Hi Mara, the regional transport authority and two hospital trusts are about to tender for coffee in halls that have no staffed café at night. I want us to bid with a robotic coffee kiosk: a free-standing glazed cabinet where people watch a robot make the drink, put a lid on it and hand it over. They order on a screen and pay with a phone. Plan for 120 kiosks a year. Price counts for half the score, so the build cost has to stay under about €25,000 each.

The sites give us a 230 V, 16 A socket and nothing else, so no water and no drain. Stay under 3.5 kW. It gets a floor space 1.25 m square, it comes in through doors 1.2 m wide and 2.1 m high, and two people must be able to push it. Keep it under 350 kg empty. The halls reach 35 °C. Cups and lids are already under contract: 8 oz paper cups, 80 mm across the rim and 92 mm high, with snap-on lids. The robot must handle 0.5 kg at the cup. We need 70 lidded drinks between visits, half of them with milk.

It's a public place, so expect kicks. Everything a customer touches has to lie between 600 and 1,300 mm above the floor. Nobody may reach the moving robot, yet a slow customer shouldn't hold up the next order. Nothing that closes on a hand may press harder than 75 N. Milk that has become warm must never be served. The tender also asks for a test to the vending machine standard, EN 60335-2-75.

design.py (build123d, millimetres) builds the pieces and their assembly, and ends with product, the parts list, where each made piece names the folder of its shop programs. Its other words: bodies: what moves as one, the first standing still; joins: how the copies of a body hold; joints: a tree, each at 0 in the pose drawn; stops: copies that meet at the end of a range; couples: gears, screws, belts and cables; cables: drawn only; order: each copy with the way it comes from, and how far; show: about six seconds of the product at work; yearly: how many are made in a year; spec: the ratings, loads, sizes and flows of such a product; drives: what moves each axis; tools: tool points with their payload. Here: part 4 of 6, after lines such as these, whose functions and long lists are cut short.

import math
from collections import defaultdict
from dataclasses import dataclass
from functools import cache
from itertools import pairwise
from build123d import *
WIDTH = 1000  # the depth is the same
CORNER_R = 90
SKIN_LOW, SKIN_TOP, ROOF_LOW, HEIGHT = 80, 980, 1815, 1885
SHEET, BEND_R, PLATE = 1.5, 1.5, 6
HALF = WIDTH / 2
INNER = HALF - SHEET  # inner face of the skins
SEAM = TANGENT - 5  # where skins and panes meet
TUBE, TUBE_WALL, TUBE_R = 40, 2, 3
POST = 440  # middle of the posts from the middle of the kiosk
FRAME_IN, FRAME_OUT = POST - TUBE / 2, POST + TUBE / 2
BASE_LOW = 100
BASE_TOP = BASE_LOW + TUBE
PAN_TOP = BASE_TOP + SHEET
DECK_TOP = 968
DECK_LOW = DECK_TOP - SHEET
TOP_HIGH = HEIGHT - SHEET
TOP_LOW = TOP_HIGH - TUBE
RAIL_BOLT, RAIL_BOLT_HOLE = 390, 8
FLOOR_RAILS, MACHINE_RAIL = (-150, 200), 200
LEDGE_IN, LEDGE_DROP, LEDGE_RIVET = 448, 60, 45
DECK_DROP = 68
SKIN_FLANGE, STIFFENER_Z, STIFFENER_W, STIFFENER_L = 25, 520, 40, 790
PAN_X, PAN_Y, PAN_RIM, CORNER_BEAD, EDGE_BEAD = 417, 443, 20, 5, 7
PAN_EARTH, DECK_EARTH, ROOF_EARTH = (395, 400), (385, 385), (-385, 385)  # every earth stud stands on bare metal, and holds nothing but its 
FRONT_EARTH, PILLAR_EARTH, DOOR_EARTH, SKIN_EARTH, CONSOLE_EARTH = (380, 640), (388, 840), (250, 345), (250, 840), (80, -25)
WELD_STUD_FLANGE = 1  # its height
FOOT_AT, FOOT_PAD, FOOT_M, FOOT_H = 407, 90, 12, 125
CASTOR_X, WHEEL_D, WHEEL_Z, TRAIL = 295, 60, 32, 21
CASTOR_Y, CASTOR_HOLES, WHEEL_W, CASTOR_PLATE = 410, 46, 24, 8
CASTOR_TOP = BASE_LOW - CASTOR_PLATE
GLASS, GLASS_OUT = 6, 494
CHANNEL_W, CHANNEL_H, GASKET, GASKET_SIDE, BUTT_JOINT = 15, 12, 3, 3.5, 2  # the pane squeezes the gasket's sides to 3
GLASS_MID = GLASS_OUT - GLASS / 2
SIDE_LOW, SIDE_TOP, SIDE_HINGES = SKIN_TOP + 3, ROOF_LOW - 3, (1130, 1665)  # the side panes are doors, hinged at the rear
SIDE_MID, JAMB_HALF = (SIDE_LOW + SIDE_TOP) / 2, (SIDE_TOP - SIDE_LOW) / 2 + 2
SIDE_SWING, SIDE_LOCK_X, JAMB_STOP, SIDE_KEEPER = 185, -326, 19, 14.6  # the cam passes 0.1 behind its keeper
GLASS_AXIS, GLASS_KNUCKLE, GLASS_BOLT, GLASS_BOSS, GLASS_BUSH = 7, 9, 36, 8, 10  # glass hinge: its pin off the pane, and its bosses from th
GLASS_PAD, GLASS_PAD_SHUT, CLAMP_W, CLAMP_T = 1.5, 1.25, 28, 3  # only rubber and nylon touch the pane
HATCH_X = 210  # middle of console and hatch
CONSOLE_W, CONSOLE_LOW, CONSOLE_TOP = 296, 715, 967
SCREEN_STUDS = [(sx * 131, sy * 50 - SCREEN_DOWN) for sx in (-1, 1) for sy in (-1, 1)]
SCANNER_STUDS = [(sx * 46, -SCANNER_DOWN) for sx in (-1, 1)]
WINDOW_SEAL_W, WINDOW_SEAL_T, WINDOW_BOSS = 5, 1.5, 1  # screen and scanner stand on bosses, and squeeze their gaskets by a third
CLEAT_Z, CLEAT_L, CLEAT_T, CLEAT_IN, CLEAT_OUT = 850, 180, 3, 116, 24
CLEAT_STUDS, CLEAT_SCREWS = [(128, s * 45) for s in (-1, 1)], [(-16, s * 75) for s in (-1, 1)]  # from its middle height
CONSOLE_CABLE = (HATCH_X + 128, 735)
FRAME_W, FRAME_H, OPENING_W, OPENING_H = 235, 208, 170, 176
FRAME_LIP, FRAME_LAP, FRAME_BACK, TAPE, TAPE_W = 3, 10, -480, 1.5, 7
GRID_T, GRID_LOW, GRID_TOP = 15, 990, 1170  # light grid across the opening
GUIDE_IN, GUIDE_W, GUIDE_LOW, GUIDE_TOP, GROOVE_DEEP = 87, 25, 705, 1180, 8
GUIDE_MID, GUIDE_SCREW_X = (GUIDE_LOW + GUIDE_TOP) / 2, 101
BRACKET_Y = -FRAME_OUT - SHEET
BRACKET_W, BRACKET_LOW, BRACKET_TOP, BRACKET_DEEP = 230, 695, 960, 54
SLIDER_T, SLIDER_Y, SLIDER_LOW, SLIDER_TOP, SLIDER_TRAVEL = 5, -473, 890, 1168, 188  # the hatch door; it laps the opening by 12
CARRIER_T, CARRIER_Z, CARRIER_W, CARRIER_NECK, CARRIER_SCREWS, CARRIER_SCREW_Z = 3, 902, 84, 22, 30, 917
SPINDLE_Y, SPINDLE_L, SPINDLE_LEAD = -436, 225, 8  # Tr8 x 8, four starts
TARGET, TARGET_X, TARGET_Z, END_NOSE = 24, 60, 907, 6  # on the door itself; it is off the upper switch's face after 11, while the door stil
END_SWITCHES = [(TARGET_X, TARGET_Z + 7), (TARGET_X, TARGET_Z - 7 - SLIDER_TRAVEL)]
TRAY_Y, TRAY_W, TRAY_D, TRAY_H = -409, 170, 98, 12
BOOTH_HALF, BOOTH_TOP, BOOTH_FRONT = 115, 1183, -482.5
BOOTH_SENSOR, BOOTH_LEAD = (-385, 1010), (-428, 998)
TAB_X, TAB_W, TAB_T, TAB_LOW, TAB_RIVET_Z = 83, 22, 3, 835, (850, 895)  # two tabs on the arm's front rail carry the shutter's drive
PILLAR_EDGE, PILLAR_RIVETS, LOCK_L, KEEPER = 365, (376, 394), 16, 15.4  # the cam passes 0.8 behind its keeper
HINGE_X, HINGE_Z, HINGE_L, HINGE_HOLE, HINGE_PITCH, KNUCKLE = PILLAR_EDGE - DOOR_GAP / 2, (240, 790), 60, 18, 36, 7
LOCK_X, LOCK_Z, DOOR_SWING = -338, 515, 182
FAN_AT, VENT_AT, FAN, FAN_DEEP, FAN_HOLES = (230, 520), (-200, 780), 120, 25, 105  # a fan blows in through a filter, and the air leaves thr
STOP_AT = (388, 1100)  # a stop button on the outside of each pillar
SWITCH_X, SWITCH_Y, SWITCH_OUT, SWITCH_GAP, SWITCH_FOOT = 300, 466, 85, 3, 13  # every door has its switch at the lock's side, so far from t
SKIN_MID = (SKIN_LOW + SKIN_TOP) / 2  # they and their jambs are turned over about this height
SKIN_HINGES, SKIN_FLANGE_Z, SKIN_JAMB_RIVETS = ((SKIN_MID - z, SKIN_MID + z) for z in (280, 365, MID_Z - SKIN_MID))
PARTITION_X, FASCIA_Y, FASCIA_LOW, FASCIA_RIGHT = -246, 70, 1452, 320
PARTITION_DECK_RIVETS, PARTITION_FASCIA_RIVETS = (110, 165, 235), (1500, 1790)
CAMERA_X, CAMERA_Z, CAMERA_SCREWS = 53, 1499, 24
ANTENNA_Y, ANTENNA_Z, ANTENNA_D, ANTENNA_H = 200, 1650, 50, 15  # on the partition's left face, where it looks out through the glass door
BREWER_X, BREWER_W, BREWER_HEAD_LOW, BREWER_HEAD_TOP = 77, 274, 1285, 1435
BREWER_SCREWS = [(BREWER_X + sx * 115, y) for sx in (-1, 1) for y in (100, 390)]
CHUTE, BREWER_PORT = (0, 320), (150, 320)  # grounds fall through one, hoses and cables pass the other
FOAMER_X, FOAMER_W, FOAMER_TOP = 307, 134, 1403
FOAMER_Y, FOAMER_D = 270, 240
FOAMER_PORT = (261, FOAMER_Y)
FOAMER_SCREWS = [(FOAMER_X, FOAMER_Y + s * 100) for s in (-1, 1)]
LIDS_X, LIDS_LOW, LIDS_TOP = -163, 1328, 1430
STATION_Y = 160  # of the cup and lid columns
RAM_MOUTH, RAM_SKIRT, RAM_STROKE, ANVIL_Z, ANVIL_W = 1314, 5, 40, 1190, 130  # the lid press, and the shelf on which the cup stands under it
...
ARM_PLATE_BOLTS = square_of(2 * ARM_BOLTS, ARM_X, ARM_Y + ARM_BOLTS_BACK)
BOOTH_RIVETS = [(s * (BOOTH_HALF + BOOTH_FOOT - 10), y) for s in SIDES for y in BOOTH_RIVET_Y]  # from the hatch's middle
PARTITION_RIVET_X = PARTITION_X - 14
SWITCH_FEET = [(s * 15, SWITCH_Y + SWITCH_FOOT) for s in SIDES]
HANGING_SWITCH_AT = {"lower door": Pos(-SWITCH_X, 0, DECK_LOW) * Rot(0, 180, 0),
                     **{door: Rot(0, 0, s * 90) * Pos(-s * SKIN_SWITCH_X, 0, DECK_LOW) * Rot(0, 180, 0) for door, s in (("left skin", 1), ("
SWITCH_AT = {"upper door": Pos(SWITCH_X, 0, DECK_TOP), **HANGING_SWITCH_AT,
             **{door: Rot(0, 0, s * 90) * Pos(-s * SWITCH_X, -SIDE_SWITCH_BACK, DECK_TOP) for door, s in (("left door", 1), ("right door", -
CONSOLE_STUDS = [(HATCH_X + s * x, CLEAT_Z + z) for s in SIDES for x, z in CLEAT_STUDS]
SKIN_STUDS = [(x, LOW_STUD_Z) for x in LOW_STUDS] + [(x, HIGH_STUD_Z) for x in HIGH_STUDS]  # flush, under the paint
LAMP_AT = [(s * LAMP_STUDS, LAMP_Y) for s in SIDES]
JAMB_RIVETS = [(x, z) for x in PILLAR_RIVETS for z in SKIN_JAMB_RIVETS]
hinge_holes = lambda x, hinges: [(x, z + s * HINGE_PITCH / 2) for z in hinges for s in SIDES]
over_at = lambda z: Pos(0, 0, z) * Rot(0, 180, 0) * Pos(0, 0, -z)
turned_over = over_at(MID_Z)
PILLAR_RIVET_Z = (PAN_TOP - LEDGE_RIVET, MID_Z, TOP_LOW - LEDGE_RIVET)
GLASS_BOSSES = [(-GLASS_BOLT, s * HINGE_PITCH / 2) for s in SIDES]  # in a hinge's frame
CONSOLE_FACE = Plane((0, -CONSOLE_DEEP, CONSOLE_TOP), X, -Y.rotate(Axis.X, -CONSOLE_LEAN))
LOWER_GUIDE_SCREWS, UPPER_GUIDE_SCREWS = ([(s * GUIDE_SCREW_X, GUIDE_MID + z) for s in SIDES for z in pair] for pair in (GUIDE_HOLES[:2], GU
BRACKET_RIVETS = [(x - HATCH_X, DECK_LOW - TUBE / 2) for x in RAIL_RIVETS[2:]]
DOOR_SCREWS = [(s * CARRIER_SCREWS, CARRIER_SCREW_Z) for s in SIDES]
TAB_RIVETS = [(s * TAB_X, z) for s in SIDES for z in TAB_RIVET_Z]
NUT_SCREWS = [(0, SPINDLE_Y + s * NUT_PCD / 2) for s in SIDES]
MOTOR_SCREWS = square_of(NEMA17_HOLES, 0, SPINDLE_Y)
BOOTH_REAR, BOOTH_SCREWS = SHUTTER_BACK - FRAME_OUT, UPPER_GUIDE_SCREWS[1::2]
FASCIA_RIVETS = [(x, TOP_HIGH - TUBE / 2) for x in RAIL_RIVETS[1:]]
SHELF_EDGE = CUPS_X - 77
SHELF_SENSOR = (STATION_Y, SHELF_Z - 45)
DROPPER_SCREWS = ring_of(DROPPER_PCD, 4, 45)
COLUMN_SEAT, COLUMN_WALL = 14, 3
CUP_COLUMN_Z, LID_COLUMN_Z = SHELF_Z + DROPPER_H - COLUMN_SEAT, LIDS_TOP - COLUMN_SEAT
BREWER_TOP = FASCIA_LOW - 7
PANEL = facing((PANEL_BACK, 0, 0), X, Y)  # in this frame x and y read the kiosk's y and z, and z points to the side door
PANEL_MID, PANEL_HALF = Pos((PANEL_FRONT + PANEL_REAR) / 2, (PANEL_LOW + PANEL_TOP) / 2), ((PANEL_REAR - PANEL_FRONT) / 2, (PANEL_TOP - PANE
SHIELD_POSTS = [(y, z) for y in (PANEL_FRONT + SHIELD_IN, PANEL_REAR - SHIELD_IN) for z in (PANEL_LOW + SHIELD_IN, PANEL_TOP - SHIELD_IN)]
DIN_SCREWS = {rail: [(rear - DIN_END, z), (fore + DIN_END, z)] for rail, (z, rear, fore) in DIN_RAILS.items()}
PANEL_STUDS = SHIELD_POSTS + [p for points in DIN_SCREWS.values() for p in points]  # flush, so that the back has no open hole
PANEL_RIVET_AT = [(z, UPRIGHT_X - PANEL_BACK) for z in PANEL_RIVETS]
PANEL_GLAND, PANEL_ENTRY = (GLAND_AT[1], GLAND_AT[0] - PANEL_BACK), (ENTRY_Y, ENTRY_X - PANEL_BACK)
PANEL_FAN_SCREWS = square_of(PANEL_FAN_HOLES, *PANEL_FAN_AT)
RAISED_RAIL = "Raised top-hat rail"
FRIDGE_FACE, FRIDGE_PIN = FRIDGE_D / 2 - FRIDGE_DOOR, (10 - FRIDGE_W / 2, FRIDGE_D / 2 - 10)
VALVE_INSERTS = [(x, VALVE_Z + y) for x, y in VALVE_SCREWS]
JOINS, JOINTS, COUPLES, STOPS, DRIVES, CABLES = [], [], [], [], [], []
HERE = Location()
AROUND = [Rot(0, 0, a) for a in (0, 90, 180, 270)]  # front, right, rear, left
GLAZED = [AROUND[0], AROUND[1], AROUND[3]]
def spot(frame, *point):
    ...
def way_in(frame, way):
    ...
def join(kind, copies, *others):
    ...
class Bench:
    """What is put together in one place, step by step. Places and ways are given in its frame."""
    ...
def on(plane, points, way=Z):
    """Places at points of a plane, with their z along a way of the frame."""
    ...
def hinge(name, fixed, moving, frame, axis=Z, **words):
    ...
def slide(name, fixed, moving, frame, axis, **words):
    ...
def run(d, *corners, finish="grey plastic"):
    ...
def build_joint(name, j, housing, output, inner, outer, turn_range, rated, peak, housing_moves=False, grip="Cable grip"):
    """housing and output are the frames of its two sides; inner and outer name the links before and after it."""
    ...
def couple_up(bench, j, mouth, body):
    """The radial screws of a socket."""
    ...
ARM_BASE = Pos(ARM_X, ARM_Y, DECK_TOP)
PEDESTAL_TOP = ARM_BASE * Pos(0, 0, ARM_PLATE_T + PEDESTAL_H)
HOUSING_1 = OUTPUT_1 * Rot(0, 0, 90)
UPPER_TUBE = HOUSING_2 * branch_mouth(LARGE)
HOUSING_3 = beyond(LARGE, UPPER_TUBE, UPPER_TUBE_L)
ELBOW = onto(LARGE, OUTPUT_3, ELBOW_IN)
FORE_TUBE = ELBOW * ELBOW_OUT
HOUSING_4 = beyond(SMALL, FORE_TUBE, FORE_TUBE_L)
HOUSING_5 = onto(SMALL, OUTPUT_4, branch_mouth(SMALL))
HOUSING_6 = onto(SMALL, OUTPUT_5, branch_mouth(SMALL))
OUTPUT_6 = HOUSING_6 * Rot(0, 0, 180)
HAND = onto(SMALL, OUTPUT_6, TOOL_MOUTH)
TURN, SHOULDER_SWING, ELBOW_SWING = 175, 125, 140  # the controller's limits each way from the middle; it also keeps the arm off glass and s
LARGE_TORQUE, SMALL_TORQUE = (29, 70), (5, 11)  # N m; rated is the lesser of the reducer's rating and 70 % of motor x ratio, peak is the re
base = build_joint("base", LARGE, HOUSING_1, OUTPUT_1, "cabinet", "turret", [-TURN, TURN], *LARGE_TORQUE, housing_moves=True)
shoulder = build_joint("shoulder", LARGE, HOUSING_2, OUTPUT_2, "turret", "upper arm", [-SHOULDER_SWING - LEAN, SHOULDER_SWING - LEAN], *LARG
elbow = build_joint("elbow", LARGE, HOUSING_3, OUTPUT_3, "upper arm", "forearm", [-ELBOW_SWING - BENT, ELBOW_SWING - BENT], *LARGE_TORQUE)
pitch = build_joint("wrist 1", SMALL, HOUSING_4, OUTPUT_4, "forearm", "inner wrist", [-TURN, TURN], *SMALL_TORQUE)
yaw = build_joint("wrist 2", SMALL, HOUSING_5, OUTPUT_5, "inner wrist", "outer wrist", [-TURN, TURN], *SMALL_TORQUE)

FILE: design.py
roll = build_joint("wrist 3", SMALL, HOUSING_6, OUTPUT_6, "outer wrist", "hand", [-TURN, TURN], *SMALL_TORQUE, grip="Small cable grip")


def pinned(piece, frame, j, length, body):
    tube = Bench(piece.lower(), frame, body)
    join("press", tube.put(piece), tube.fasten("Clocking dowel", tube_pins(j, length), PIN_L))
    return tube


arm = Bench("arm")
arm_plate = arm.put("Arm plate", ARM_BASE)
join("press", arm.fasten("Pedestal dowel", [ARM_BASE * at for at in on(level(ARM_PLATE_T - 8), ring_of(PEDESTAL_PCD, 2))], 12), arm_plate)
arm.put("Pedestal", ARM_BASE * Pos(0, 0, ARM_PLATE_T), way=Z, travel=15)
arm.screw("Cap", 6, 16, [ARM_BASE * at for at in on(level(6.5), ring_of(PEDESTAL_PCD, 4, 45), -Z)])
for j, part, frame, mouth, body, sign in (  # each piece or joint, the socket that joins it to the one before, and whose socket that is
        (LARGE, base, None, PEDESTAL_TOP, "cabinet", 1),
        (LARGE, shoulder, None, HOUSING_1 * branch_mouth(LARGE), "turret", 1),
        (LARGE, pinned("Upper arm tube", UPPER_TUBE, LARGE, UPPER_TUBE_L, "upper arm"), None, UPPER_TUBE, "upper arm", 1),
        (LARGE, elbow, None, HOUSING_3 * branch_mouth(LARGE), "upper arm", -1),
        (LARGE, "Elbow", ELBOW, ELBOW * ELBOW_IN, "forearm", -1),
        (SMALL, pinned("Forearm tube", FORE_TUBE, SMALL, FORE_TUBE_L, "forearm"), None, FORE_TUBE, "forearm", 1),
        (SMALL, pitch, None, HOUSING_4 * branch_mouth(SMALL), "forearm", -1),
        (SMALL, yaw, None, HOUSING_5 * branch_mouth(SMALL), "inner wrist", -1),
        (SMALL, roll, None, HOUSING_6 * branch_mouth(SMALL), "outer wrist", -1),
        (SMALL, "Tool flange", HAND, HAND * TOOL_MOUTH, "hand", -1)):
    way = Vector(way_in(mouth, Z)) * sign
    arm.put(part, frame, way=way, travel=2 * SOCKET, body=body) if frame else arm.take(part, way, 2 * SOCKET)
    couple_up(arm, j, mouth, body)
for joint in (base, shoulder, elbow, pitch, yaw, roll):
    joint.close(arm)

# ---------------------------------------------------------------- the hand
JAW_RATIO = math.radians(PINION_R)  # mm for each degree of the pinion
HAND_BOARD_Z, MESHED = -HAND_PILOT_L - SPACER - BOARD_T, Rot(0, 0, 180 / PINION_TEETH)
hand = Bench("hand", HAND, "hand")
hand.put("Hand body")
gear_motor, gear_shaft = hand.lay("Gear motor", Pos(0, 0, HAND_MOTOR_Z)), hand.lay("Gear motor shaft", Pos(0, 0, HAND_MOTOR_Z) * MESHED, body="pinion")
hand.step(gear_motor + gear_shaft, -Z, 50)
hand.screw("Cap", 1.6, 4, on(level(HAND_WELL_Z), ring_of(9, 2)))
pinion = hand.put("Pinion", Pos(0, 0, PINION_Z) * MESHED, way=Z, travel=10, body="pinion")
join("glue", pinion, gear_shaft)  # the flat carries the torque
hand.fasten("Board spacer", on(level(-HAND_PILOT_L), ring_of(2 * HAND_BOARD_SCREW, 2), -Z), 5)
HAND_BOARD = facing((0, 0, HAND_BOARD_Z + BOARD_T), -Z, X)
join("solder", hand.fasten("Hand board", [HAND_BOARD], 10), hand.fasten("Hand plug", [HAND_BOARD * Pos(0, 0, BOARD_T) * Rot(0, 0, 90)], 10))
hand.screw("Cap", 2, 6, on(level(HAND_BOARD_Z), ring_of(2 * HAND_BOARD_SCREW, 2), -Z))

tool = arm.at(HAND, "hand")
join("press", tool.fasten("Tool dowel", [Pos(0, TOOL_PCD / 2, -7)], 10), ["Tool flange-1"])
join("press", tool.put("Lead grip", Pos(0, 0, SOCKET - TOOL_L), way=Z, travel=TOOL_L), ["Small cable tube-3"])
tool.take(hand, Z, 15)  # its lead is drawn 110 out of the flange and plugged, and coils back as the hand goes on
tool.fasten("Cap screw M6x16", on(level(HAND_SEAT), ring_of(TOOL_PCD, 4, 45)), HAND_L + 12)
JAWS = {"right jaw": HERE, "left jaw": Rot(0, 0, 180)}
racks = {jaw: tool.put("Rack", at, way=Z, travel=12, body=jaw) for jaw, at in JAWS.items()}  # teeth and ways get food-grade grease
cover = tool.put("Hand cover", Pos(0, 0, HAND_L), way=Z, travel=10)
tool.screw("Sunk", 3, 10, on(level(HAND_L + COVER_T), COVER_SCREWS))
for (jaw, at), upright in zip(JAWS.items(), (Rot(180, 0, 0), HERE)):
    finger = Bench(f"finger of the {jaw}", HAND * at * Rot(90, 0, 0), jaw)
    join("glue", finger.put("Finger"), finger.put("Finger pad", Pos(0, GRIP_Z) * upright, way=-X, travel=10))  # with silicone adhesive
    tool.take(finger, Z, 10)
    tool.screw("Cap", 3, 10, [at * Pos(x, LUG_Y, FINGER_Z + 5) for x in FINGER_SCREWS], jaw)
    slide(jaw, "hand", jaw, HAND * at, X, range=[JAW_SHUT, JAW_OPEN])
    COUPLES.append({"follows": jaw, "drive": "grip", "ratio": JAW_RATIO, "between": racks[jaw] + pinion})
    STOPS += [{"joint": jaw, "at": end, "between": racks[jaw] + cover} for end in (JAW_SHUT, JAW_OPEN)]
GRIP_OPEN = math.floor(JAW_OPEN / JAW_RATIO)
hinge("grip", "hand", "pinion", HAND, -Z, range=[JAW_SHUT / JAW_RATIO, JAW_OPEN / JAW_RATIO])
# The board measures and chops the current: 0.09 N m holds a cup with 10 N a jaw before friction, and it never gives more than 0.15; the gears bear 0.25.
DRIVES.append({"joint": "grip", "by": gear_motor + gear_shaft, "rated": 0.09, "peak": 0.15, "speed": 180})
CUP_AT = HAND * facing((0, -GRIP_HIGH, GRIP_Z), Y, X)

# ---------------------------------------------------------------- lower frame, feet and floor
kiosk = Bench("kiosk")
rail_at = lambda y, z: Pos(0, y, z)
BASE_MID, DECK_MID, TOP_MID = BASE_LOW + TUBE / 2, DECK_LOW - TUBE / 2, TOP_HIGH - TUBE / 2
CORNERS = [(1, -1), (1, 1), (-1, 1), (-1, -1)]  # each follows its side in AROUND
SKIN_DOORS = {"left skin": Rot(0, 0, 90), "right skin": Rot(0, 0, -90) * over_at(SKIN_MID)}
REAR_DOORS = {"lower door": HERE, "upper door": turned_over}
PILLARS = {"right pillar": HERE, "left pillar": turned_over}
# Each earth wire has a stud of its own on a post; EARTHED takes the studs at the wires' other ends
post_stud = lambda z, wire, y=POST: facing((FRAME_IN, y, z), -X, wire)
POST_EARTH = {"supply": post_stud(560, Z), "pan": post_stud(230, -Z), "deck": post_stud(860, Z), "front skin": post_stud(580, Z, -POST),
              "lower frame": facing((POST, FRAME_IN, 840), -Y, Z), "upper frame": facing((POST, FRAME_IN, 1060), -Y, -Z), "roof": facing((-FRAME_IN, POST, 1760), X, Z),
              **{name: at * post_stud(PILLAR_EARTH[1] - 100, Z) for name, at in PILLARS.items()},
              **{name: at * post_stud(DOOR_EARTH[1] - 65, Z) for name, at in REAR_DOORS.items()},
              **{name: at * post_stud(SKIN_EARTH[1] - 65, Z) for name, at in SKIN_DOORS.items()}}
EARTHED = {}


def earth_posts(bench, posts, upper):
    """The studs are welded on, and masked with a ring of bare steel round each while the frame is coated. Gives the places of their nuts."""
    places = [at for at in POST_EARTH.values() if (at.position.Z > DECK_TOP) == upper]
    for at in places:
        join("weld", bench.fasten("Earth stud", [at], 15), posts[CORNERS.index((math.copysign(1, at.position.X), math.copysign(1, at.position.Y)))])
    return [at * Pos(0, 0, WELD_STUD_FLANGE) for at in places]


def line_holes(bench, rail, places):
    join("weld", bench.put("Sleeve", *places, way=Z, travel=TUBE + 5), rail)


def ring_of_rails(bench, posts, z, bolted=True):
    rails = [bench.put("Rail", side * rail_at(-POST, z), way=Vector(way_in(side, -Y)), travel=TUBE + 5) for side in AROUND]
    for k, rail in enumerate(rails):
        join("weld", rail, posts[k - 1], posts[k])
        if bolted:
            line_holes(bench, rail, [AROUND[k] * Pos(s * RAIL_BOLT, -POST, z) for s in SIDES])
    return rails


lower_posts = [kiosk.put("Lower post", Pos(sx * POST, sy * POST, BASE_LOW), way=Z, travel=TUBE) for sx, sy in CORNERS]
base_rails, deck_rails = ring_of_rails(kiosk, lower_posts, BASE_MID, bolted=False), ring_of_rails(kiosk, lower_posts, DECK_MID)
join("weld", kiosk.put("Rail", *[rail_at(y, BASE_MID) * Rot(-90, 0, 0) for y in FLOOR_RAILS], way=Z, travel=TUBE + 5), base_rails[1], base_rails[3])
machine_rail = kiosk.put("Rail", rail_at(MACHINE_RAIL, DECK_MID), way=Z, travel=TUBE + 5)
join("weld", machine_rail, deck_rails[1], deck_rails[3])
arm_rails = [kiosk.put("Arm rail", rail_at(y, DECK_MID), way=Z, travel=TUBE + 5) for y in ARM_RAILS]
for y, arm_rail in zip(ARM_RAILS, arm_rails):
    join("weld", arm_rail, deck_rails[1], deck_rails[3])
    line_holes(kiosk, arm_rail, [Pos(ARM_X + s * ARM_BOLTS, y, DECK_MID) for s in SIDES])
join("weld", kiosk.put("Shutter tab", *[Pos(HATCH_X + s * TAB_X, BOOTH_REAR + TAB_T) for s in SIDES], way=-Y, travel=10), arm_rails[0])
join("weld", kiosk.put("Upright", Pos(UPRIGHT_X, PANEL_REAR + UPRIGHT / 2, BASE_TOP), Pos(UPRIGHT_X, PANEL_FRONT - UPRIGHT / 2, BASE_TOP) * Rot(0, 0, 180), way=X, travel=TUBE), base_rails[1], deck_rails[1])
RUNNER_MID = (DECK_LOW - TUBE + RUNNER_Z) / 2
runners = [kiosk.put("Runner", Pos(BIN_X + s * (BIN_SIZE[0] / 2 + BIN_RIM + 2.5), 0, RUNNER_MID) * Rot(0, 90 - 90 * s, 0), way=-Z, travel=10) for s in SIDES]
for runner in runners:
    join("weld", runner, machine_rail, deck_rails[2])
for side, rail in zip(AROUND, base_rails):
    join("weld", kiosk.put("Ledge", side * Pos(0, 0, PAN_TOP), way=Z, travel=LEDGE_DROP + 5), rail)
for k, post in enumerate(lower_posts):
    join("weld", kiosk.at(AROUND[k - 1]).put("Corner plate", Pos(0, 0, BASE_TOP), way=[5 * Z, CORNER_R * (X + Y)]), post)
for (sx, sy), post in zip(CORNERS, lower_posts):
    plate = kiosk.put("Castor plate", Pos(sx * POST, sy * POST, BASE_LOW - CASTOR_PLATE / 2) * Rot(90 - 90 * sy, 90 - 90 * sx, 0), way=-Z, travel=10)
    join("weld", plate, post, base_rails[1 + sy], kiosk.put("Weld nut", Pos(sx * FOOT_AT, sy * FOOT_AT, BASE_LOW), way=Z, travel=TUBE + 5))
kiosk.fasten("Flange nut M5", earth_posts(kiosk, lower_posts, upper=False), 12)
for k, (sx, sy) in enumerate(CORNERS, 1):
    foot = Bench(f"foot {k}", Pos(sx * FOOT_AT, sy * FOOT_AT))
    foot.step(foot.lay("Foot pad") + foot.lay("Foot stem"))
    foot.fasten("Foot lock nut", [Pos(0, 0, CASTOR_TOP - 6)], TUBE)
    kiosk.take(foot, -Z, TUBE)
    at, fork, wheel = Pos(sx * CASTOR_X, sy * CASTOR_Y), f"castor {k} fork", f"castor {k} wheel"
    axle = at * facing((-TRAIL, 0, WHEEL_Z), Y, X)
    kiosk.step(kiosk.lay("Castor head", at) + kiosk.lay("Castor fork", at, body=fork) + kiosk.lay("Castor wheel", axle, body=wheel), -Z, 10)
    kiosk.screw("Cap", 6, 10, [at * p for p in on(level(CASTOR_TOP - 2.5), square_of(CASTOR_HOLES), -Z)])
    hinge(fork, "cabinet", fork, at)
    hinge(wheel, fork, wheel, axle)


def seal_corners(bench, piece, sheet, at, half_x, half_y):
    for k, (sx, sy) in enumerate(CORNERS):
        join("glue", bench.put(piece, at * Pos(sx * half_x, sy * half_y) * AROUND[k - 1], way="poured"), sheet)


floor = Bench("floor")
pan = floor.put("Floor pan", Pos(0, 0, BASE_TOP))
seal_corners(floor, "Pan corner bead", pan, Pos(0, 0, BASE_TOP), PAN_X, PAN_Y)
floor.clinch("Bright stud", on(level(BASE_TOP), FLOOR_STUDS + CHANGEOVER_STUDS), pan)
EARTHED["pan"] = floor.earth("Bright stud", facing((*PAN_EARTH, PAN_TOP), Z, Y), pan)
floor.fasten("Cable gland", [Pos(*GLAND_AT, PAN_TOP)], 12)
floor.fasten("Gland nut", [facing((*GLAND_AT, BASE_TOP), -Z)], 12)
join("glue", floor.put("Leak probe", Pos(*LEAK_AT, PAN_TOP), way=Z, travel=5), pan)
floor.put("Water pump", Pos(*PUMP_AT, PAN_TOP), way=Z, travel=15)
CHANGEOVER = Pos(*CHANGEOVER_AT, PAN_TOP) * Rot(0, 0, 180)
floor.put("Changeover valve", CHANGEOVER, way=Z, travel=15)
floor.fasten("Flange nut M5", on(level(PAN_TOP + 3), FLOOR_STUDS + CHANGEOVER_STUDS), 12)
kiosk.take(floor, [20 * Z, WIDTH * Y])
kiosk.fasten("Sealed rivet", on(level(PAN_TOP), PAN_RIVETS), 12)
join("glue", kiosk.put("Pan edge bead", *[side * Pos(0, 0, BASE_TOP) for side in AROUND[::2]], way="poured"), pan)

# ---------------------------------------------------------------- hatch; its door is drawn shut, and the shutter behind it open
HATCH, SHUTTER, SPINDLE = Pos(HATCH_X, 0, 0), Pos(HATCH_X, SHUTTER_BACK, 0), Pos(0, SPINDLE_Y, BRACKET_LOW)
CLEAR_OF_BOOTH = {"base": 18, "shoulder": -2.2, "elbow": 14.8, "wrist 1": 12.6}  # the arm's joints, with the hand drawn back


def door_drive(name, frame, sunk, **words):
    """Bracket, guides and lead screw drive of a door that is drawn sunk by so much."""
    lift, body, rotor, way = Bench(f"{name} drive", frame), f"{name} door", f"{name} spindle", 1 if sunk else -1
    moving = lift.at(frame * Pos(0, 0, -sunk), body)
    bracket = lift.put("Hatch bracket")
    for at in on(front(BRACKET_Y), END_SWITCHES, -Y):
        lift.sensor("End switch", at, SHEET)
    carrier = moving.put("Carrier", way=-Y, travel=60)
    stepper, spindle, nut = lift.lay("Stepper motor", SPINDLE), lift.lay("Lead screw", SPINDLE, body=rotor), moving.lay("Lead nut", Pos(0, SPINDLE_Y, CARRIER_Z))
    lift.step(stepper + spindle + nut, -Z, SPINDLE_L + 5)
    lift.screw("Cap", 3, 5, on(level(BRACKET_LOW + SHEET), MOTOR_SCREWS))
    moving.screw("Cap", 3, 8, on(level(CARRIER_Z + CARRIER_T), NUT_SCREWS))
    lift.put("Door guide", *[Pos(0, 0, GUIDE_MID) * Rot(0, a, 0) for a in (0, 180)], way=-Y, travel=10)
    lift.screw("Cap", 4, 25, on(front(FRAME_BACK), LOWER_GUIDE_SCREWS, -Y))
    lift.fasten("Nut M4", on(front(-FRAME_OUT), LOWER_GUIDE_SCREWS, Y), 8)
    slide(name, "cabinet", body, moving.frame * Pos(0, SLIDER_Y, CARRIER_Z), way * Z, range=[0, SLIDER_TRAVEL], **words)
    hinge(rotor, "cabinet", rotor, frame * SPINDLE)
    COUPLES.append({"follows": rotor, "drive": name, "ratio": -way * 360 / SPINDLE_LEAD, "between": spindle + nut, "unit": True})
    STOPS.extend({"joint": name, "at": end, "between": carrier + bracket} for end in (0, SLIDER_TRAVEL))
    # 50 mm/s is 375 rpm, for which the motor needs under 12 of its 24 V. The driver is set to 0.55 A: that gives 0.11 N m above the detent, and through the screw (60 %)
    # 50 N at most on a finger; it turns back when it stalls.
    DRIVES.append({"joint": name, "by": stepper + spindle, "rated": 30, "peak": 50, "speed": 50, "brake": True})
    return lift


def fit_door(bench):
    """The door slides down its guides, and is screwed to the carrier through its sleeves."""
    leaf, face = Bench(bench.body, bench.frame, bench.body), SLIDER_Y - SLIDER_T / 2
    join("glue", leaf.put("Hatch door"), leaf.fasten("Switch target", [facing((TARGET_X, face + SLIDER_T, TARGET_Z), Y, X)], 10))
    bench.take(leaf, Z, GUIDE_TOP - SLIDER_LOW - bench.frame.position.Z + 5)
    bench.fasten("Door sleeve", on(front(face + SLIDER_T), DOOR_SCREWS, -Y), 10)
    bench.put("Door strip", way=-Y, travel=10)
    bench.screw("Button", 4, 10, on(front(face - SHEET), DOOR_SCREWS, -Y))


hatch = kiosk.at(HATCH)
kiosk.take(door_drive("hatch", HATCH, 0), -Y, 70)
hatch.rivet(3.5, on(front(BRACKET_Y), BRACKET_RIVETS, -Y))
fit_door(kiosk.at(HATCH, "hatch door"))

# ---------------------------------------------------------------- deck and stations
TRAY = Pos(HATCH_X, TRAY_Y, DECK_TOP)
BELOW_DECK = [-100 * Z, WIDTH * Y]  # in through the open back
top = Bench("deck")
deck = top.put("Deck", Pos(0, 0, DECK_TOP))
drip_tray = top.put("Drip tray", TRAY, way=Z, travel=10)
join("weld", drip_tray, deck, top.put("Drain spigot", TRAY * Pos(0, 0, SHEET), way=-Z, travel=10))
seal_corners(top, "Tray corner bead", drip_tray, TRAY, TRAY_W / 2, TRAY_D / 2)
join("rests", top.put("Grille", TRAY * Pos(0, 0, SHEET), way=Z, travel=TRAY_H + 5), drip_tray)
top.put("Large grommet", Pos(*RISER, DECK_TOP), Pos(*FOAMER_PORT, DECK_TOP), way=Z, travel=10)
top.put("Port grommet", Pos(*BREWER_PORT, DECK_TOP), way=Z, travel=10)
top.put("Small grommet", Pos(*SENSOR_LEAD, DECK_TOP), Pos(*REAR_LEAD, DECK_TOP), way=Z, travel=10)
DOOR_SWITCH = facing((0, SWITCH_Y, SWITCH_OUT), Y)
for door, at in SWITCH_AT.items():
    top.at(at).put("Switch bracket", way=Z, travel=10)
    top.rivet(3, [Pos(*spot(at, *p)[:2], max(DECK_TOP, spot(at, *p, SHEET)[2])) for p in SWITCH_FEET])
    if door not in HANGING_SWITCH_AT:  # those wouldn't pass the rails
        top.at(at).sensor("Door switch", DOOR_SWITCH, SHEET)
channels = top.put("Glazing channel", Pos(0, -GLASS_MID, DECK_TOP), way=Z, travel=10)
sills = [top.at(side).put("Glazing channel", Pos(0, -GLASS_MID, DECK_TOP + CHANNEL_H) * Rot(180, 0, 0), way=-Y, travel=20) for side in GLAZED[1:]]  # turned over, under the side doors
join("glue", deck, channels, *sills)
top.clinch("Bright stud", on(level(DECK_TOP), FILTER_STUDS, -Z), deck)
EARTHED["deck"] = top.earth("Bright stud", facing((*DECK_EARTH, DECK_LOW), -Z, X), deck)
top.fasten("Release button", [Pos(*RELEASE_AT, DECK_TOP)], 45)
top.fasten("Stop button nut", [facing((*RELEASE_AT, DECK_LOW), -Z)], 42)
kiosk.take(top, Z, GUIDE_TOP - DECK_TOP + DECK_DROP + 5)
for at in HANGING_SWITCH_AT.values():
    kiosk.at(at).sensor("Door switch", DOOR_SWITCH, SHEET, then=[100 * Z, 200 * Y])
join("glue", kiosk.put("Sill wiper", *[at * Pos(0, SLIDER_Y, DECK_TOP) * Rot(0, 0, a) for at in (HATCH, SHUTTER) for a in (0, 180)], way=Z, travel=GUIDE_TOP - DECK_TOP + 5), deck)
join("rests", kiosk.put("Waste port", Pos(*PORT, DECK_TOP), way=Z, travel=35), deck)

BREWER = Pos(BREWER_X, 0, 0)
kiosk.step(kiosk.lay("Coffee machine", BREWER) + kiosk.lay("Coffee machine display", BREWER) + kiosk.lay("Bean hopper", *[BREWER * Pos(s * 66, CHUTE[1], BREWER_TOP) for s in SIDES]), Z, 10)
kiosk.put("Milk foamer", Pos(FOAMER_X, FOAMER_Y, DECK_TOP), way=Z, travel=10)
kiosk.screw("Button", 5, 10, on(level(DECK_LOW), BREWER_SCREWS + FOAMER_SCREWS, -Z), then=BELOW_DECK)

wall = Bench("partition")
join("glue", wall.put("Partition"), wall.put("Antenna", facing((PARTITION_X - SHEET, ANTENNA_Y, ANTENNA_Z), -X, Y), way=-X, travel=10))
LIDS = Pos(LIDS_X, STATION_Y)
lid_dispenser, ram = wall.lay("Lid dispenser", LIDS), wall.lay("Lid ram", LIDS, body="ram")
wall.step(lid_dispenser + ram, X, 10)
slide("press", "cabinet", "ram", LIDS * Pos(0, 0, LIDS_LOW), -Z, range=[0, RAM_STROKE])
STOPS += [{"joint": "press", "at": end, "between": ram + lid_dispenser} for end in (0, RAM_STROKE)]
DRIVES.append({"joint": "press", "by": lid_dispenser + ram, "rated": 60, "peak": 100, "speed": 50})
wall.screw("Button", 5, 10, on(flank(PARTITION_X - SHEET), LIDS_SCREWS, -X))
wall.put("Cup shelf", way=-X, travel=10)
wall.put("Anvil", way=X, travel=10)

wall.screw("Button", 5, 16, on(flank(PARTITION_X + SHELF_T), SHELF_SCREWS, X))
wall.fasten("Flange nut M5", on(flank(PARTITION_X - SHEET - SHELF_T), SHELF_SCREWS, -X), 10, then=[-60 * Z])
wall.sensor("Cup sensor", facing((SHELF_EDGE + SHELF_T, *SHELF_SENSOR), X, Y), SHELF_T)
CUPS = Pos(CUPS_X, STATION_Y, SHELF_Z)
dropper = wall.put("Cup dropper", CUPS, way=Z, travel=10)
wall.screw("Button", 4, 10, [CUPS * at for at in on(level(-SHELF_T), DROPPER_SCREWS, -Z)])
kiosk.take(wall, Z, 10)
kiosk.rivet(3, on(level(DECK_TOP + SHEET), [(PARTITION_RIVET_X, y) for y in PARTITION_DECK_RIVETS]))
for piece, at, seat in (("Cup column", Pos(CUPS_X, STATION_Y, CUP_COLUMN_Z), dropper), ("Lid column", LIDS * Pos(0, 0, LID_COLUMN_Z), lid_dispenser)):
    join("rests", kiosk.put(piece, at, way=Z, travel=COLUMN_SEAT + 5), seat)

kiosk.take(arm, Z, 60)
kiosk.screw("Cap", 8, 55, on(level(DECK_TOP + ARM_PLATE_T - 8), ARM_PLATE_BOLTS))
kiosk.fasten("Nut M8", on(level(DECK_LOW - TUBE), ARM_PLATE_BOLTS, -Z), 12, then=BELOW_DECK)
cup = kiosk.put("Cup", CUP_AT, way=Z, travel=CUP_H, body="cup")
join("snap", kiosk.put("Lid", CUP_AT * Pos(0, 0, CUP_H), way=Z, travel=20, body="cup"), cup)
slide("cup", "hand", "cup", CUP_AT, -Y, range=[0, 200], after={"grip": GRIP_OPEN, "hatch": SLIDER_TRAVEL}, comes_out=True, holds_by=["Finger pad-1"] + cup)

# ---------------------------------------------------------------- upper frame and fascia
cage = Bench("upper frame")
upper_posts = []
for k, (sx, sy) in enumerate(CORNERS):
    upper_posts.append(cage.put("Upper post", Pos(sx * POST, sy * POST, DECK_TOP + PLATE), way=Z, travel=TUBE))
    join("weld", cage.put("Post foot", Pos(sx * POST, sy * POST, DECK_TOP) * AROUND[k - 1], way=-Z, travel=10), upper_posts[k])
earth_nuts = earth_posts(cage, upper_posts, upper=True)
top_rails = ring_of_rails(cage, upper_posts, TOP_MID)
join("weld", cage.put("Rail", rail_at(FASCIA_Y + SHEET + TUBE / 2, TOP_MID), way=Z, travel=TUBE + 5), top_rails[1], top_rails[3])
SIDE_TURNED = over_at(SIDE_MID)
SIDE_DOORS = {"left door": Rot(0, 0, 90), "right door": Rot(0, 0, -90) * SIDE_TURNED}
lock_jambs = {}
for (name, at), (rear, fore) in zip(SIDE_DOORS.items(), ((2, 3), (1, 0))):
    join("weld", cage.at(at).put("Hinge jamb", way=Y, travel=10), upper_posts[rear])
    lock_jambs[name] = cage.at(at * SIDE_TURNED).put("Lock jamb", way=Y, travel=10)
    join("weld", lock_jambs[name], upper_posts[fore])
join("weld", cage.put("Ledge", AROUND[2] * Pos(0, 0, TOP_LOW), way=-Z, travel=10), top_rails[2])
cage.fasten("Flange nut M5", earth_nuts, 12)
kiosk.take(cage, Z, UPPER_POST_L)
SIDE_BOLTS = [(s * RAIL_BOLT, -POST) for s in SIDES]
for side in AROUND:
    for x, y in SIDE_BOLTS:  # between jamb and switch bracket
        kiosk.at(side).screw("Cap", 6, 60, [Pos(x, y, DECK_TOP + PLATE)], then=[CHANNEL_H * Z, -math.copysign(50, x) * X, -100 * Y])
    kiosk.at(side).fasten("Flange nut M6", on(level(DECK_LOW - TUBE), SIDE_BOLTS, -Z), 50, then=[-100 * Y])

head = Bench("fascia")
head.put("Fascia")
head.put("Camera", facing((CAMERA_X, FASCIA_Y, CAMERA_Z), -Y, X), way=-Y, travel=10)
head.screw("Button", 4, 8, on(front(FASCIA_Y + SHEET), [(CAMERA_X + s * CAMERA_SCREWS, CAMERA_Z) for s in SIDES], Y))
kiosk.take(head, [-300 * Y, -60 * Z, -400 * Y])
kiosk.rivet(3.5, on(front(FASCIA_Y), FASCIA_RIVETS, -Y))
kiosk.rivet(3, on(front(FASCIA_Y), [(PARTITION_RIVET_X, z) for z in PARTITION_FASCIA_RIVETS], -Y))

# ---------------------------------------------------------------- electric panel: the devices from the rear forward, with width, height and depth
DIN_ROWS = ((15, [("Mains filter", 45, 90, 75), ("Supply 48 V", 63, 125, 113), ("Supply 24 V", 40, 125, 113), ("Supply 12 V", 40, 90, 100), ("Braking chopper", 45, 100, 90), ("Computer", 150, 110, 70)]),
            (0, [("Isolator", 36, 85, 70), ("Residual current breaker", 36, 85, 70), ("Circuit breakers", 72, 85, 70), ("Arm fuse", 54, 85, 70)]),
            (12, [("Heater contactor", 45, 80, 90), ("Arm contactor", 45, 80, 90), ("Arm contactor 2", 45, 80, 90), ("Inrush limiter", 36, 90, 70)]),
            (10, [("Terminal row", 126, 60, 62), ("Safety relay", 45, 100, 110), ("PLC", 144, 90, 75), ("Stepper driver", 25, 100, 90), ("Stepper driver 2", 25, 100, 90)]))
DEVICE_SIZE, DEVICE_AT = {}, {}
panel = Bench("electric panel", PANEL)
box = panel.put("Electric panel")
panel.clinch("Bright stud", on(Plane.XY, PANEL_STUDS), box)
EARTHED["panel"] = panel.earth("Bright stud", facing((*EARTH_AT, SHEET), Z, -Y), box)
seal_corners(panel, "Panel corner bead", box, PANEL_MID, *PANEL_HALF)
panel.fasten("Entry plate", [facing(front(PANEL_LOW).from_local_coords(PANEL_ENTRY), -Y, X)], 10)
panel.fasten("Cable gland", on(front(PANEL_LOW), [PANEL_GLAND], -Y), 12)
panel.fasten("Gland nut", on(front(PANEL_LOW + SHEET), [PANEL_GLAND], Y), 12)
under_box = lambda out: facing(front(PANEL_LOW - out).from_local_coords(PANEL_FAN_AT), -Y, X)
panel.put("Panel fan", under_box(-SHEET), way=[10 * Y, SHIELD_GAP * Z])
panel.put("Panel fan filter", under_box(0), way=-Y, travel=10)
panel.screw("Button", 4, 16, on(front(PANEL_LOW - 6), PANEL_FAN_SCREWS, -Y))
panel.fasten("Rail standoff", on(level(SHEET), DIN_SCREWS[RAISED_RAIL]), 12)
for (name, (z, rear, fore)), (gap, row) in zip(DIN_RAILS.items(), DIN_ROWS):
    high, y = SHEET + DIN_RAISE * (name == RAISED_RAIL), rear - 2 * DIN_END - gap / 2
    loaded = Bench(name.lower(), PANEL * Pos(0, z, high))
    rail, heads = loaded.put(name), on(level(high + 1), DIN_SCREWS[name])
    for device, *size in row:
        DEVICE_SIZE[device], DEVICE_AT[device] = size, (PANEL_BACK + high, y - size[0] / 2, z)
        join("clamp", loaded.put(device.removesuffix(" 2"), Pos(y - size[0] / 2, 0), way=-X, travel=y - fore + 5), rail)
        y -= size[0] + gap
    panel.take(loaded, Z, SHIELD_GAP + 5)
    panel.screw("Button", 5, 8, heads) if name == RAISED_RAIL else panel.fasten("Flange nut M5", heads, 12)
panel.fasten("Shield standoff", on(level(SHEET), SHIELD_POSTS), 12)
kiosk.take(panel, X, HALF - PANEL_BACK + 5)
inside = kiosk.at(PANEL)
inside.rivet(3.5, on(flank(PANEL_FRONT + SHEET), PANEL_RIVET_AT, X) + on(flank(PANEL_REAR - SHEET), PANEL_RIVET_AT, -X))
inside.put("Shield", Pos(0, 0, SHEET + SHIELD_GAP), way=Z, travel=20)
inside.screw("Button", 5, 10, on(level(SHEET + SHIELD_GAP + SHIELD_T), SHIELD_POSTS))

# ---------------------------------------------------------------- glazing and roof
gaskets = kiosk.put("Glazing gasket", Pos(0, -GLASS_MID, DECK_TOP + SHEET), way=Z, travel=CHANNEL_H)
surround = Bench("hatch frame", HATCH)
join("glue", surround.put("Hatch frame"), surround.put("Hatch tape", way=Y, travel=20))
kiosk.take(surround, -Y, 20)
OVER_THE_HATCH = [20 * Y, 250 * Z, -200 * Y]
for piece in ("Light grid", "Grid reflector"):
    hatch.put(piece, way=OVER_THE_HATCH)
hatch.screw("Cap", 4, 40, on(front(BRACKET_Y + GRID_T), UPPER_GUIDE_SCREWS, Y), then=OVER_THE_HATCH)
shutter = door_drive("shutter", SHUTTER, SLIDER_TRAVEL, after=CLEAR_OF_BOOTH)
fit_door(shutter.at(SHUTTER * Pos(0, 0, -SLIDER_TRAVEL), "shutter door"))
kiosk.take(shutter, [-350 * Z, WIDTH * Y])
hatch.rivet(4.5, on(front(BOOTH_REAR + TAB_T), TAB_RIVETS, Y))
booth = Bench("booth", HATCH)
booth.put("Booth")
booth.fasten("Small grommet", on(flank(BOOTH_HALF), [BOOTH_LEAD], X), 10)
booth.sensor("Cup sensor", facing((BOOTH_HALF - SHEET, *BOOTH_SENSOR), -X, Y), SHEET)
kiosk.take(booth, [230 * Z, -300 * Y])
hatch.rivet(3, on(level(DECK_TOP + SHEET), BOOTH_RIVETS))
for x, z in BOOTH_SCREWS:
    hatch.screw("Cap", 4, 25, on(front(BOOTH_REAR), [(x, z)], Y))
    hatch.fasten("Nut M4", on(front(FRAME_BACK + SHUTTER_BACK), [(x, z)], -Y), 8, then=[-x * X - 20 * Z, 100 * Y])
pane = kiosk.put("Front pane", Pos(0, -GLASS_MID), way=Z, travel=FRAME_H + CHANNEL_H)
for s, door, side in ((1, "right door", AROUND[0]), (-1, "left door", AROUND[3])):
    corner = kiosk.put("Corner pane", side, way=(s * X - Y).normalized(), travel=30)
    join("glue", kiosk.put("Glazing joint", Pos(s * (SEAM - BUTT_JOINT / 2), -GLASS_MID), way="poured"), corner, pane)
    join("glue", kiosk.put("Jamb joint", Pos(s * GLASS_MID, BUTT_JOINT / 2 - SEAM) * AROUND[1], way="poured"), corner, lock_jambs[door])

roof = Bench("roof")
roof_plate = roof.put("Roof plate", Pos(0, 0, TOP_HIGH))
bands = [roof.put("Roof band", side * Pos(0, 0, ROOF_LOW), way=-Z, travel=10) for side in AROUND[::2]]
join("weld", bands[0], bands[1])
join("weld", roof_plate, *bands)
roof.clinch("Roof stud", on(level(HEIGHT), DECK_BOLTS, -Z), roof_plate, 50)
roof.clinch("Stud", on(level(HEIGHT), LAMP_AT, -Z), roof_plate)
EARTHED["roof"] = roof.earth("Stud", facing((*ROOF_EARTH, TOP_HIGH), -Z, -X), roof_plate)
hanging = Pos(0, -GLASS_MID, TOP_HIGH) * Rot(180, 0, 0)
channels = channels + roof.put("Glazing channel", hanging, way=-Z, travel=HEIGHT - ROOF_LOW)
join("glue", channels[1:], roof_plate)
gaskets = gaskets + roof.put("Glazing gasket", hanging * Pos(0, 0, SHEET), way=-Z, travel=HEIGHT - ROOF_LOW)
JOINS += [[gasket, channel, "glue"] for gasket, channel in zip(gaskets, channels)]
roof.put("Lamp", Pos(0, LAMP_Y, TOP_HIGH), way=-Z, travel=15)
roof.fasten("Flange nut M5", on(level(TOP_HIGH - SHEET), LAMP_AT, -Z), 12)
kiosk.take(roof, Z, HEIGHT - ROOF_LOW + 5)
for x, y in DECK_BOLTS:  # in through the side doors' openings
    lane = Vector(math.copysign(370, x), math.copysign(320, y))
    kiosk.fasten("Flange nut M6", [facing((x, y, TOP_LOW), -Z)], 80, then=[lane - Vector(x, y), math.copysign(200, x) * X])

# ---------------------------------------------------------------- console and skins
CONSOLE = Pos(HATCH_X, -HALF, 0)
desk = Bench("console", CONSOLE)
console = desk.put("Console")
for s in SIDES:
    join("weld", desk.put("Console cheek", Pos(s * (CONSOLE_W - SHEET) / 2, 0, 0), way=s * X, travel=10), console)
FACE, BEHIND = CONSOLE_FACE.location, -CONSOLE_FACE.z_dir
desk.clinch("Stud", on(CONSOLE_FACE, SCREEN_STUDS + SCANNER_STUDS, BEHIND), console)
EARTHED["console"] = desk.earth("Stud", facing((*CONSOLE_EARTH, CONSOLE_LOW + SHEET), Z, X), console)
for piece, gasket in (("Touch screen", "Screen gasket"), ("Code scanner", "Scanner gasket")):
    unit = Bench(piece.lower(), CONSOLE * FACE)
    join("glue", unit.put(piece), unit.put(gasket, way=Z, travel=10))
    desk.take(unit, BEHIND, 14)
desk.fasten("Flange nut M5", on(CONSOLE_FACE.offset(-2 * SHEET - WINDOW_BOSS), SCREEN_STUDS + SCANNER_STUDS, BEHIND), 11)
skin = Bench("front skin")
sheet = skin.put("Front skin")
skin.clinch("Skin stud", on(front(-HALF), SKIN_STUDS, Y), sheet)
skin.clinch("Skin stud", on(front(-INNER), CONSOLE_STUDS, -Y), sheet)
EARTHED["front skin"] = skin.earth("Skin stud", facing(front(-INNER).from_local_coords(FRONT_EARTH), Y, -Z), sheet)
join("glue", skin.put("Stiffener", Pos(0, -INNER, STIFFENER_Z), way=Y, travel=10), sheet)
skin.fasten("Small grommet", on(front(-HALF), [CONSOLE_CABLE], -Y), 10)
skin.put("Cleat", *[CONSOLE * Pos(0, 0, CLEAT_Z) * Rot(0, a, 0) for a in (0, 180)], way=-Y, travel=15)
skin.fasten("Flange nut M5", on(front(-HALF - CLEAT_T), CONSOLE_STUDS, -Y), 12)
join("glue", skin.put("Console tape", CONSOLE, way=-Y, travel=30), sheet)
kiosk.take(skin, -Y, CORNER_R + 10)
kiosk.fasten("Flange nut M5", on(front(SHEET - INNER), SKIN_STUDS, Y), 12)
kiosk.take(desk, -Y, CLEAT_OUT + 10)  # it comes off from outside, with screen and scanner
for s in SIDES:
    kiosk.at(CONSOLE).fasten("Console screw", on(flank(s * CONSOLE_W / 2), [(y, CLEAT_Z + z) for y, z in CLEAT_SCREWS], s * X), 10)
for at in SKIN_DOORS.values():
    for piece, turn in (("Skin hinge jamb", HERE), ("Skin lock jamb", over_at(SKIN_MID))):
        kiosk.at(at * turn).put(piece, way=Y, travel=SKIN_FLANGE + 5)
        kiosk.at(at * turn).rivet(3, on(front(HALF), JAMB_RIVETS, Y))

# ---------------------------------------------------------------- filter and pillars
kiosk.put("Water filter", Pos(*FILTER_AT, DECK_LOW), way=[-75 * Z, WIDTH * Y])
kiosk.fasten("Flange nut M5", on(level(DECK_LOW - 3), FILTER_STUDS, -Z), 60, then=[-40 * Z, 100 * X, WIDTH * Y])
for name, at in PILLARS.items():
    pillar = Bench(name, at)
    EARTHED[name] = pillar.earth("Skin stud", facing(front(INNER).from_local_coords(PILLAR_EARTH), -Y, -Z), pillar.put("Pillar"))
    pillar.fasten("Stop button", on(front(HALF), [STOP_AT], Y), 45)
    pillar.fasten("Stop button nut", on(front(INNER), [STOP_AT], -Y), 42)
    kiosk.take(pillar, Y, CORNER_R + 10)
    kiosk.rivet(3, [at * p for p in on(front(HALF), [(x, z) for x in PILLAR_RIVETS for z in PILLAR_RIVET_Z], Y)])

# ---------------------------------------------------------------- what stands in the cabinet; each goes in and out between the pillars in a lane of its own
OVER_THE_RIM, OUT = (PAN_RIM + 10) * Z, 800 * Y
FRIDGE = Pos(FRIDGE_X, FRIDGE_Y, PAN_TOP)
RINSE, CAN_TOP = facing((0, COLD_BACK, VALVE_Z), Y, X), COLD_LOW + CAN_SIZE[2]
cooler = Bench("refrigerator", FRIDGE)
fridge = cooler.put("Refrigerator")
cooler.put("Rinse valve", RINSE, way=Y, travel=FRIDGE_FACE - COLD_BACK)
cooler.screw("Button", 4, 10, on(front(COLD_BACK + 3), VALVE_INSERTS, Y))
join("glue", cooler.put("Milk thermometer", facing((COLD_W / 2, *THERMOMETER_AT), -X, -Y), way=[-5 * X, FRIDGE_FACE * Y]), fridge)
milk = Bench("milk can", FRIDGE)
can = milk.put("Milk can", Pos(0, CAN_Y, COLD_LOW))
join("rests", milk.put("Milk can lid", Pos(0, CAN_Y, CAN_TOP), way=Z, travel=CAN_SIZE[2]), can)
cooler.take(milk, [5 * Z, FRIDGE_FACE * Y])
join("rests", can, fridge)
cooler.put("Refrigerator door", way=[10 * Z, 2 * FRIDGE_DOOR * Y], body="refrigerator door")
hinge("refrigerator door", "cabinet", "refrigerator door", FRIDGE * Pos(*FRIDGE_PIN, FRIDGE_LUGS[0]), range=[0, 100], after={"lower door lock": 90, "lower door": 180}, holds_by="hand", lifts_off=True)
kiosk.take(cooler, [OVER_THE_RIM, OUT])
join("rests", fridge, pan)
bottles = [kiosk.put("Water bottle", Pos(x, y, PAN_TOP), way=[OVER_THE_RIM, Vector(0, BOTTLES[0][1] + 5 - y), 47 * X, OUT]) for x, y in reversed(BOTTLES)]
for at, bottle in zip(reversed(BOTTLES), bottles):
    join("rests", bottle, pan, kiosk.put("Bottle cap", Pos(*at, PAN_TOP + BOTTLE_H), way=[OVER_THE_RIM, OUT]))
tank = kiosk.put("Waste tank", Pos(*TANK_AT, PAN_TOP), way=[OVER_THE_RIM, OUT])
join("rests", tank, pan)
join("rests", kiosk.put("Tank cap", Pos(*TANK_NECK, PAN_TOP + TANK_H), way=[90 * Z, OUT]), tank)
BIN_AT = Pos(BIN_X, BIN_FRONT + BIN_SIZE[1] / 2, RUNNER_Z + SHEET)
spoil_bin = kiosk.put("Spoil bin", BIN_AT, way=[OUT], body="bin")  # it takes the grounds too
slide("bin", "cabinet", "bin", BIN_AT, Y, range=[0, HALF - BIN_FRONT], after={"lower door lock": 90, "lower door": 180}, comes_out=True, holds_by="hand")
STOPS.append({"joint": "bin", "at": 0, "between": spoil_bin + runners[0]})

# ---------------------------------------------------------------- cups come in through the left door and lids through the rear one, sleeve by sleeve
for piece, at, seat, tall, below, column, out in (("Cup stack", CUPS * Pos(0, 0, 8), dropper, CUP_COUNT * CUP_PITCH, CUP_H - 3, CUP_COLUMN_TOP, [110 * Y, -120 * Z, -300 * X]),
                                                   ("Lid stack", LIDS * Pos(0, 0, LID_COLUMN_Z), lid_dispenser, LID_COUNT * LID_PITCH, 0, LID_COLUMN_TOP, [170 * Y, -100 * Z, OUT])):
    for k in range(SLEEVES):
        lift = max(column - at.position.Z - k * tall + below, below) + 3
        sleeve = kiosk.put(piece, at * Pos(0, 0, k * tall), way=[lift * Z, *out])
        join("rests", sleeve, seat)
        seat = sleeve


# ---------------------------------------------------------------- doors
def fit_lock(door, lock, wall):
    """A cam lock whose head lies at the place lock, on a wall so thick."""
    key = f"{door.name} lock"
    door.step(door.lay("Lock barrel", lock) + door.lay("Lock plug", lock, body=key), Y, 25)
    door.fasten("Lock nut", [lock * facing((0, 0, -wall), -Z, X)], 20)
    door.put("Lock cam", lock, way=-Y, travel=10, body=key)
    door.screw("Button", 5, 6, [lock * facing((0, 0, -LOCK_L - 2.2), -Z, X)], key)
    hinge(key, door.name, key, door.frame * lock, range=[0, 90], holds_by="hand")


def swing(door, y, z, angle):
    hinge(door.name, "cabinet", door.name, door.frame * Pos(HINGE_X, y, z), -Z, range=[0, angle], after={f"{door.name} lock": 90}, holds_by="hand")


def hang(door, keeper_edge, hooked):
    """The cam is hooked behind its keeper, and the hinge side is swung in."""
    kiosk.at(door.frame).take(door, [hooked * X, 60 * Y])
    kiosk.steps[-1]["turn"] = {"at": spot(door.frame, *keeper_edge, 0), "axis": way_in(door.frame, Z), "angle": 6}


def hang_steel_door(door, sheet, hinges, lock_z, earth):
    EARTHED[door.name] = door.earth("Skin stud", facing(front(INNER).from_local_coords(earth), -Y, X), sheet)
    swing(door, HALF + KNUCKLE / 2, hinges[0], DOOR_SWING)
    fit_lock(door, facing((LOCK_X, HALF, lock_z), Y, X), SHEET)
    for z in hinges:
        at = facing((HINGE_X, HALF, z), Y, X)
        door.step(door.lay("Hinge door leaf", at) + door.lay("Hinge frame leaf", at, body="cabinet"), Y, 10)
    door.rivet(3, on(front(HALF + SHEET), hinge_holes(HINGE_X - HINGE_HOLE, hinges), Y))
    hang(door, (-PILLAR_EDGE, HALF - KEEPER), 12)
    kiosk.at(door.frame).rivet(3, on(front(HALF + SHEET), hinge_holes(HINGE_X + HINGE_HOLE, hinges), Y))

for name, at in SIDE_DOORS.items():
    frame, door, behind = kiosk.at(at), Bench(name, at, name), -GLASS - GLASS_PAD_SHUT
    for turn, jamb in ((HERE, [f"Hinge jamb-{1 + (name == 'right door')}"]), (SIDE_TURNED, lock_jambs[name])):
        join("glue", frame.put("Door foam", turn, way=Y, travel=30), jamb)
    glass = door.put("Side pane")
    swing(door, GLASS_OUT + GLASS_AXIS, SIDE_HINGES[0], SIDE_SWING)
    lock = facing((SIDE_LOCK_X, GLASS_OUT, SIDE_MID), Y, X)
    door.put("Lock sleeve", lock, way=Y, travel=15)
    door.put("Lock gasket", lock * Pos(0, 0, behind), way=-Y, travel=15)
    door.put("Lock washer", lock * Pos(0, 0, behind - SHEET), way=-Y, travel=15)
    fit_lock(door, lock * Pos(0, 0, GLASS_PAD), GLASS_PAD - behind + SHEET)
    for k, z in enumerate(SIDE_HINGES, 1):
        fitting = Bench(f"hinge {k} of the {name}", at * facing((HINGE_X, GLASS_OUT, z), Y, X), name)
        fitting.step(fitting.lay("Glass hinge door leaf") + fitting.lay("Glass hinge frame leaf", body="cabinet"))
        fitting.put("Hinge gasket", Pos(0, 0, GLASS_PAD_SHUT - GLASS_PAD), way=-Z, travel=15)
        fitting.put("Glass bush", *on(level(-GLASS - 1), GLASS_BOSSES), way=-Z, travel=15)
        door.take(fitting, Y, 15)
        clamp = door.at(fitting.frame, name)
        clamp.put("Hinge gasket", Pos(0, 0, behind), way=-Z, travel=10)
        clamp.put("Hinge clamp plate", Pos(0, 0, behind - CLAMP_T), way=-Z, travel=10)
        clamp.screw("Button", 5, 10, on(level(behind - CLAMP_T), GLASS_BOSSES, -Z))
    join("glue", door.at(SWITCH_AT[name], name).fasten("Switch target", [facing((0, INNER + SHEET, SWITCH_OUT), -Y, X)], 10), glass)
    hang(door, (JAMB_STOP - PILLAR_EDGE, GLASS_OUT - SIDE_KEEPER), JAMB_STOP)
    frame.rivet(3, on(front(GLASS_OUT + SHEET), hinge_holes(HINGE_X + HINGE_HOLE, SIDE_HINGES), Y))
for name, at in SKIN_DOORS.items():
    door = Bench(name, at, name)
    hang_steel_door(door, door.put("Side skin"), SKIN_HINGES, SKIN_MID, SKIN_EARTH)
for name, at in REAR_DOORS.items():
    outside = lambda x, z, out=0: facing((x, HALF + out, z), Y, X)
    door = Bench(name, at, name)
    sheet = door.put("Service door")
    door.put("Fan", outside(*FAN_AT, -SHEET), way=-Y, travel=10)
    door.put("Fan filter", outside(*FAN_AT), outside(*VENT_AT), way=Y, travel=10)
    door.screw("Button", 4, 16, on(front(HALF + 6), square_of(FAN_HOLES, *FAN_AT) + square_of(FAN_HOLES, *VENT_AT), Y))
    door.fasten("Nut M4", on(front(INNER), square_of(FAN_HOLES, *VENT_AT), -Y), 12)
    hang_steel_door(door, sheet, HINGE_Z, LOCK_Z, DOOR_EARTH)
PLUG_AT = facing((GLAND_AT[0], HALF + 120, 18), Y, X)
kiosk.put("Mains plug", PLUG_AT, way=Y, travel=20)

# 230 V, 16 A: plug, isolator, residual current breaker, filter, four circuit breakers (coffee machine 10 A, foamer 6 A, refrigerator 4 A, supplies 6 A). Coffee machine
#   and foamer hang behind the heater contactor, and the PLC switches their heaters in turn, to stay under 3.5 kW. Outside the closed panel, mains runs only in sheathed leads.
# Earth, 2.5 mm2: the lead's earth core goes to the panel's stud, and on through the terminal row to a stud on the lower frame. From studs of their own on the posts,
#   wires go to upper frame, pan, deck, front skin and console, both side skins, both pillars, both rear doors and the roof.
# 48 V, 10 A from its supply through a 10 A breaker, two contactors in series and the inrush limiter to the bus, and from servo board to servo board through the hollow
#   shafts. The chopper behind the limiter takes what the motors feed back; the computer plans the moves so that all six joints together draw 10 A at most.
# 24 V, 5 A: PLC, safety controller, both stepper drivers with their motors' brakes, and through the terminal row the cup dropper, lid press, pump, changeover valve, rinse
#   valve, lamp and the three fans. Two cores of the bus have a 1 A breaker each. One is never switched: it keeps controllers, encoders and gripper alive. The other passes the
#   release button: while that is held, the brake of the joint that is chosen on the screen opens, and the joint can be moved by hand with its motor dead.
#   The PLC reads the lower end switches of hatch and shutter, the light grid, two cup sensors, both bottles, the tank's float, the leak probe, and the milk's thermometer
#   and empty sensor. It turns the changeover valve to a bottle that has water, so that the other's hose is shut; two empty bottles, a pump that doesn't reach its pressure
#   in 30 s, a full tank or a leak stop pump and sales. Milk drinks are locked out when the can is empty, when the cold room has been over 6 C for 15 minutes, and after a
#   power cut of that length by the PLC's clock; only the attendant resets this. After every milk drink it rinses valve, milk hose and foamer into the tank. It counts
#   grounds and spoilt cups for the bin. The shutter opens only when the booth's sensor sees nothing there, or a cup that was left and is to be cleared.
# 12 V, 6 A: computer, and from it touch screen, scanner and camera. The computer is master of the CAN bus and the PLC's link; its modem's antenna stands outside the steel cabinet.
# The safety controller has two channels, and starts only if the mirror contacts of all three contactors have closed. Its zones:
#   the upper end switches read hatch door and shutter themselves, and each door's driver has power to open only while the other door is shut. If neither is shut, it
#   drops both arm contactors, so that the brakes close, cuts the 24 V of dropper, lid press and pump, and opens the interlock loops of coffee machine and foamer;
#   the six door switches do the same and stop both door motors; the two stop buttons also drop the heater contactor.
# Cables are drawn along their ways, without their lugs and ties and without the slack at the caps and lids that come off
WAYS, CROSS_Y, DOWN_Y = (670, 500), 92, PANEL_FRONT + 23  # between the rows of devices, and two lanes past them
TRUNK_Z, UNDER_Z, OVER_Z = 912, 895, DECK_LOW - 22  # twice under the deck's rails, and over the runners
PORTS = {(c, r): (ENTRY_X + (c - (ENTRY_COLUMNS - 1) / 2) * ENTRY_PITCH, ENTRY_Y + (r - (ENTRY_ROWS - 1) / 2) * ENTRY_PITCH) for r in range(ENTRY_ROWS) for c in range(ENTRY_COLUMNS)}
HATCH_PORTS, OTHER_PORTS = (iter([(c, r) for c, r in reversed(PORTS) if (c < 3 and r < 3) == fore]) for fore in (True, False))  # the first ones' cables pass the shutter's drive


def rise(piece, side, along, lane, z):
    """From a terminal on the top (1) or bottom (-1) of a device to the height z; the lanes lie one before the other."""
    x, y, middle = DEVICE_AT[piece]
    return [(x + 16 + 3.5 * lane, y + along, at) for at in (middle + side * DEVICE_SIZE[piece][1] / 2, z)]


def wire(a, a_along, b, b_along, lane, *colours):
    """Wires side by side from one device to another."""
    za, zb = DEVICE_AT[a][2], DEVICE_AT[b][2]
    ways = [way for way in WAYS if min(za, zb) < way < max(za, zb)][::1 if za > zb else -1] or [min(WAYS, key=lambda way: abs(way - za))]
    for k, colour in enumerate(colours):
        first, last = (way + 7 * (lane % 5 - 2) + 3.5 * k for way in (ways[0], ways[-1]))
        start = rise(a, 1 if first > za else -1, a_along + 4 * k, lane % 7, first)
        end = rise(b, 1 if last > zb else -1, b_along - 4 * k, lane % 7, last)
        cross = [(start[0][0], CROSS_Y + 4 * k, z) for z in (first, last)] if len(ways) > 1 else []
        run(3, *start, *cross, *reversed(end), finish=colour + " plastic")


MAINS, DIRECT = ("brown", "blue"), ("red", "black")  # live and neutral, plus and minus
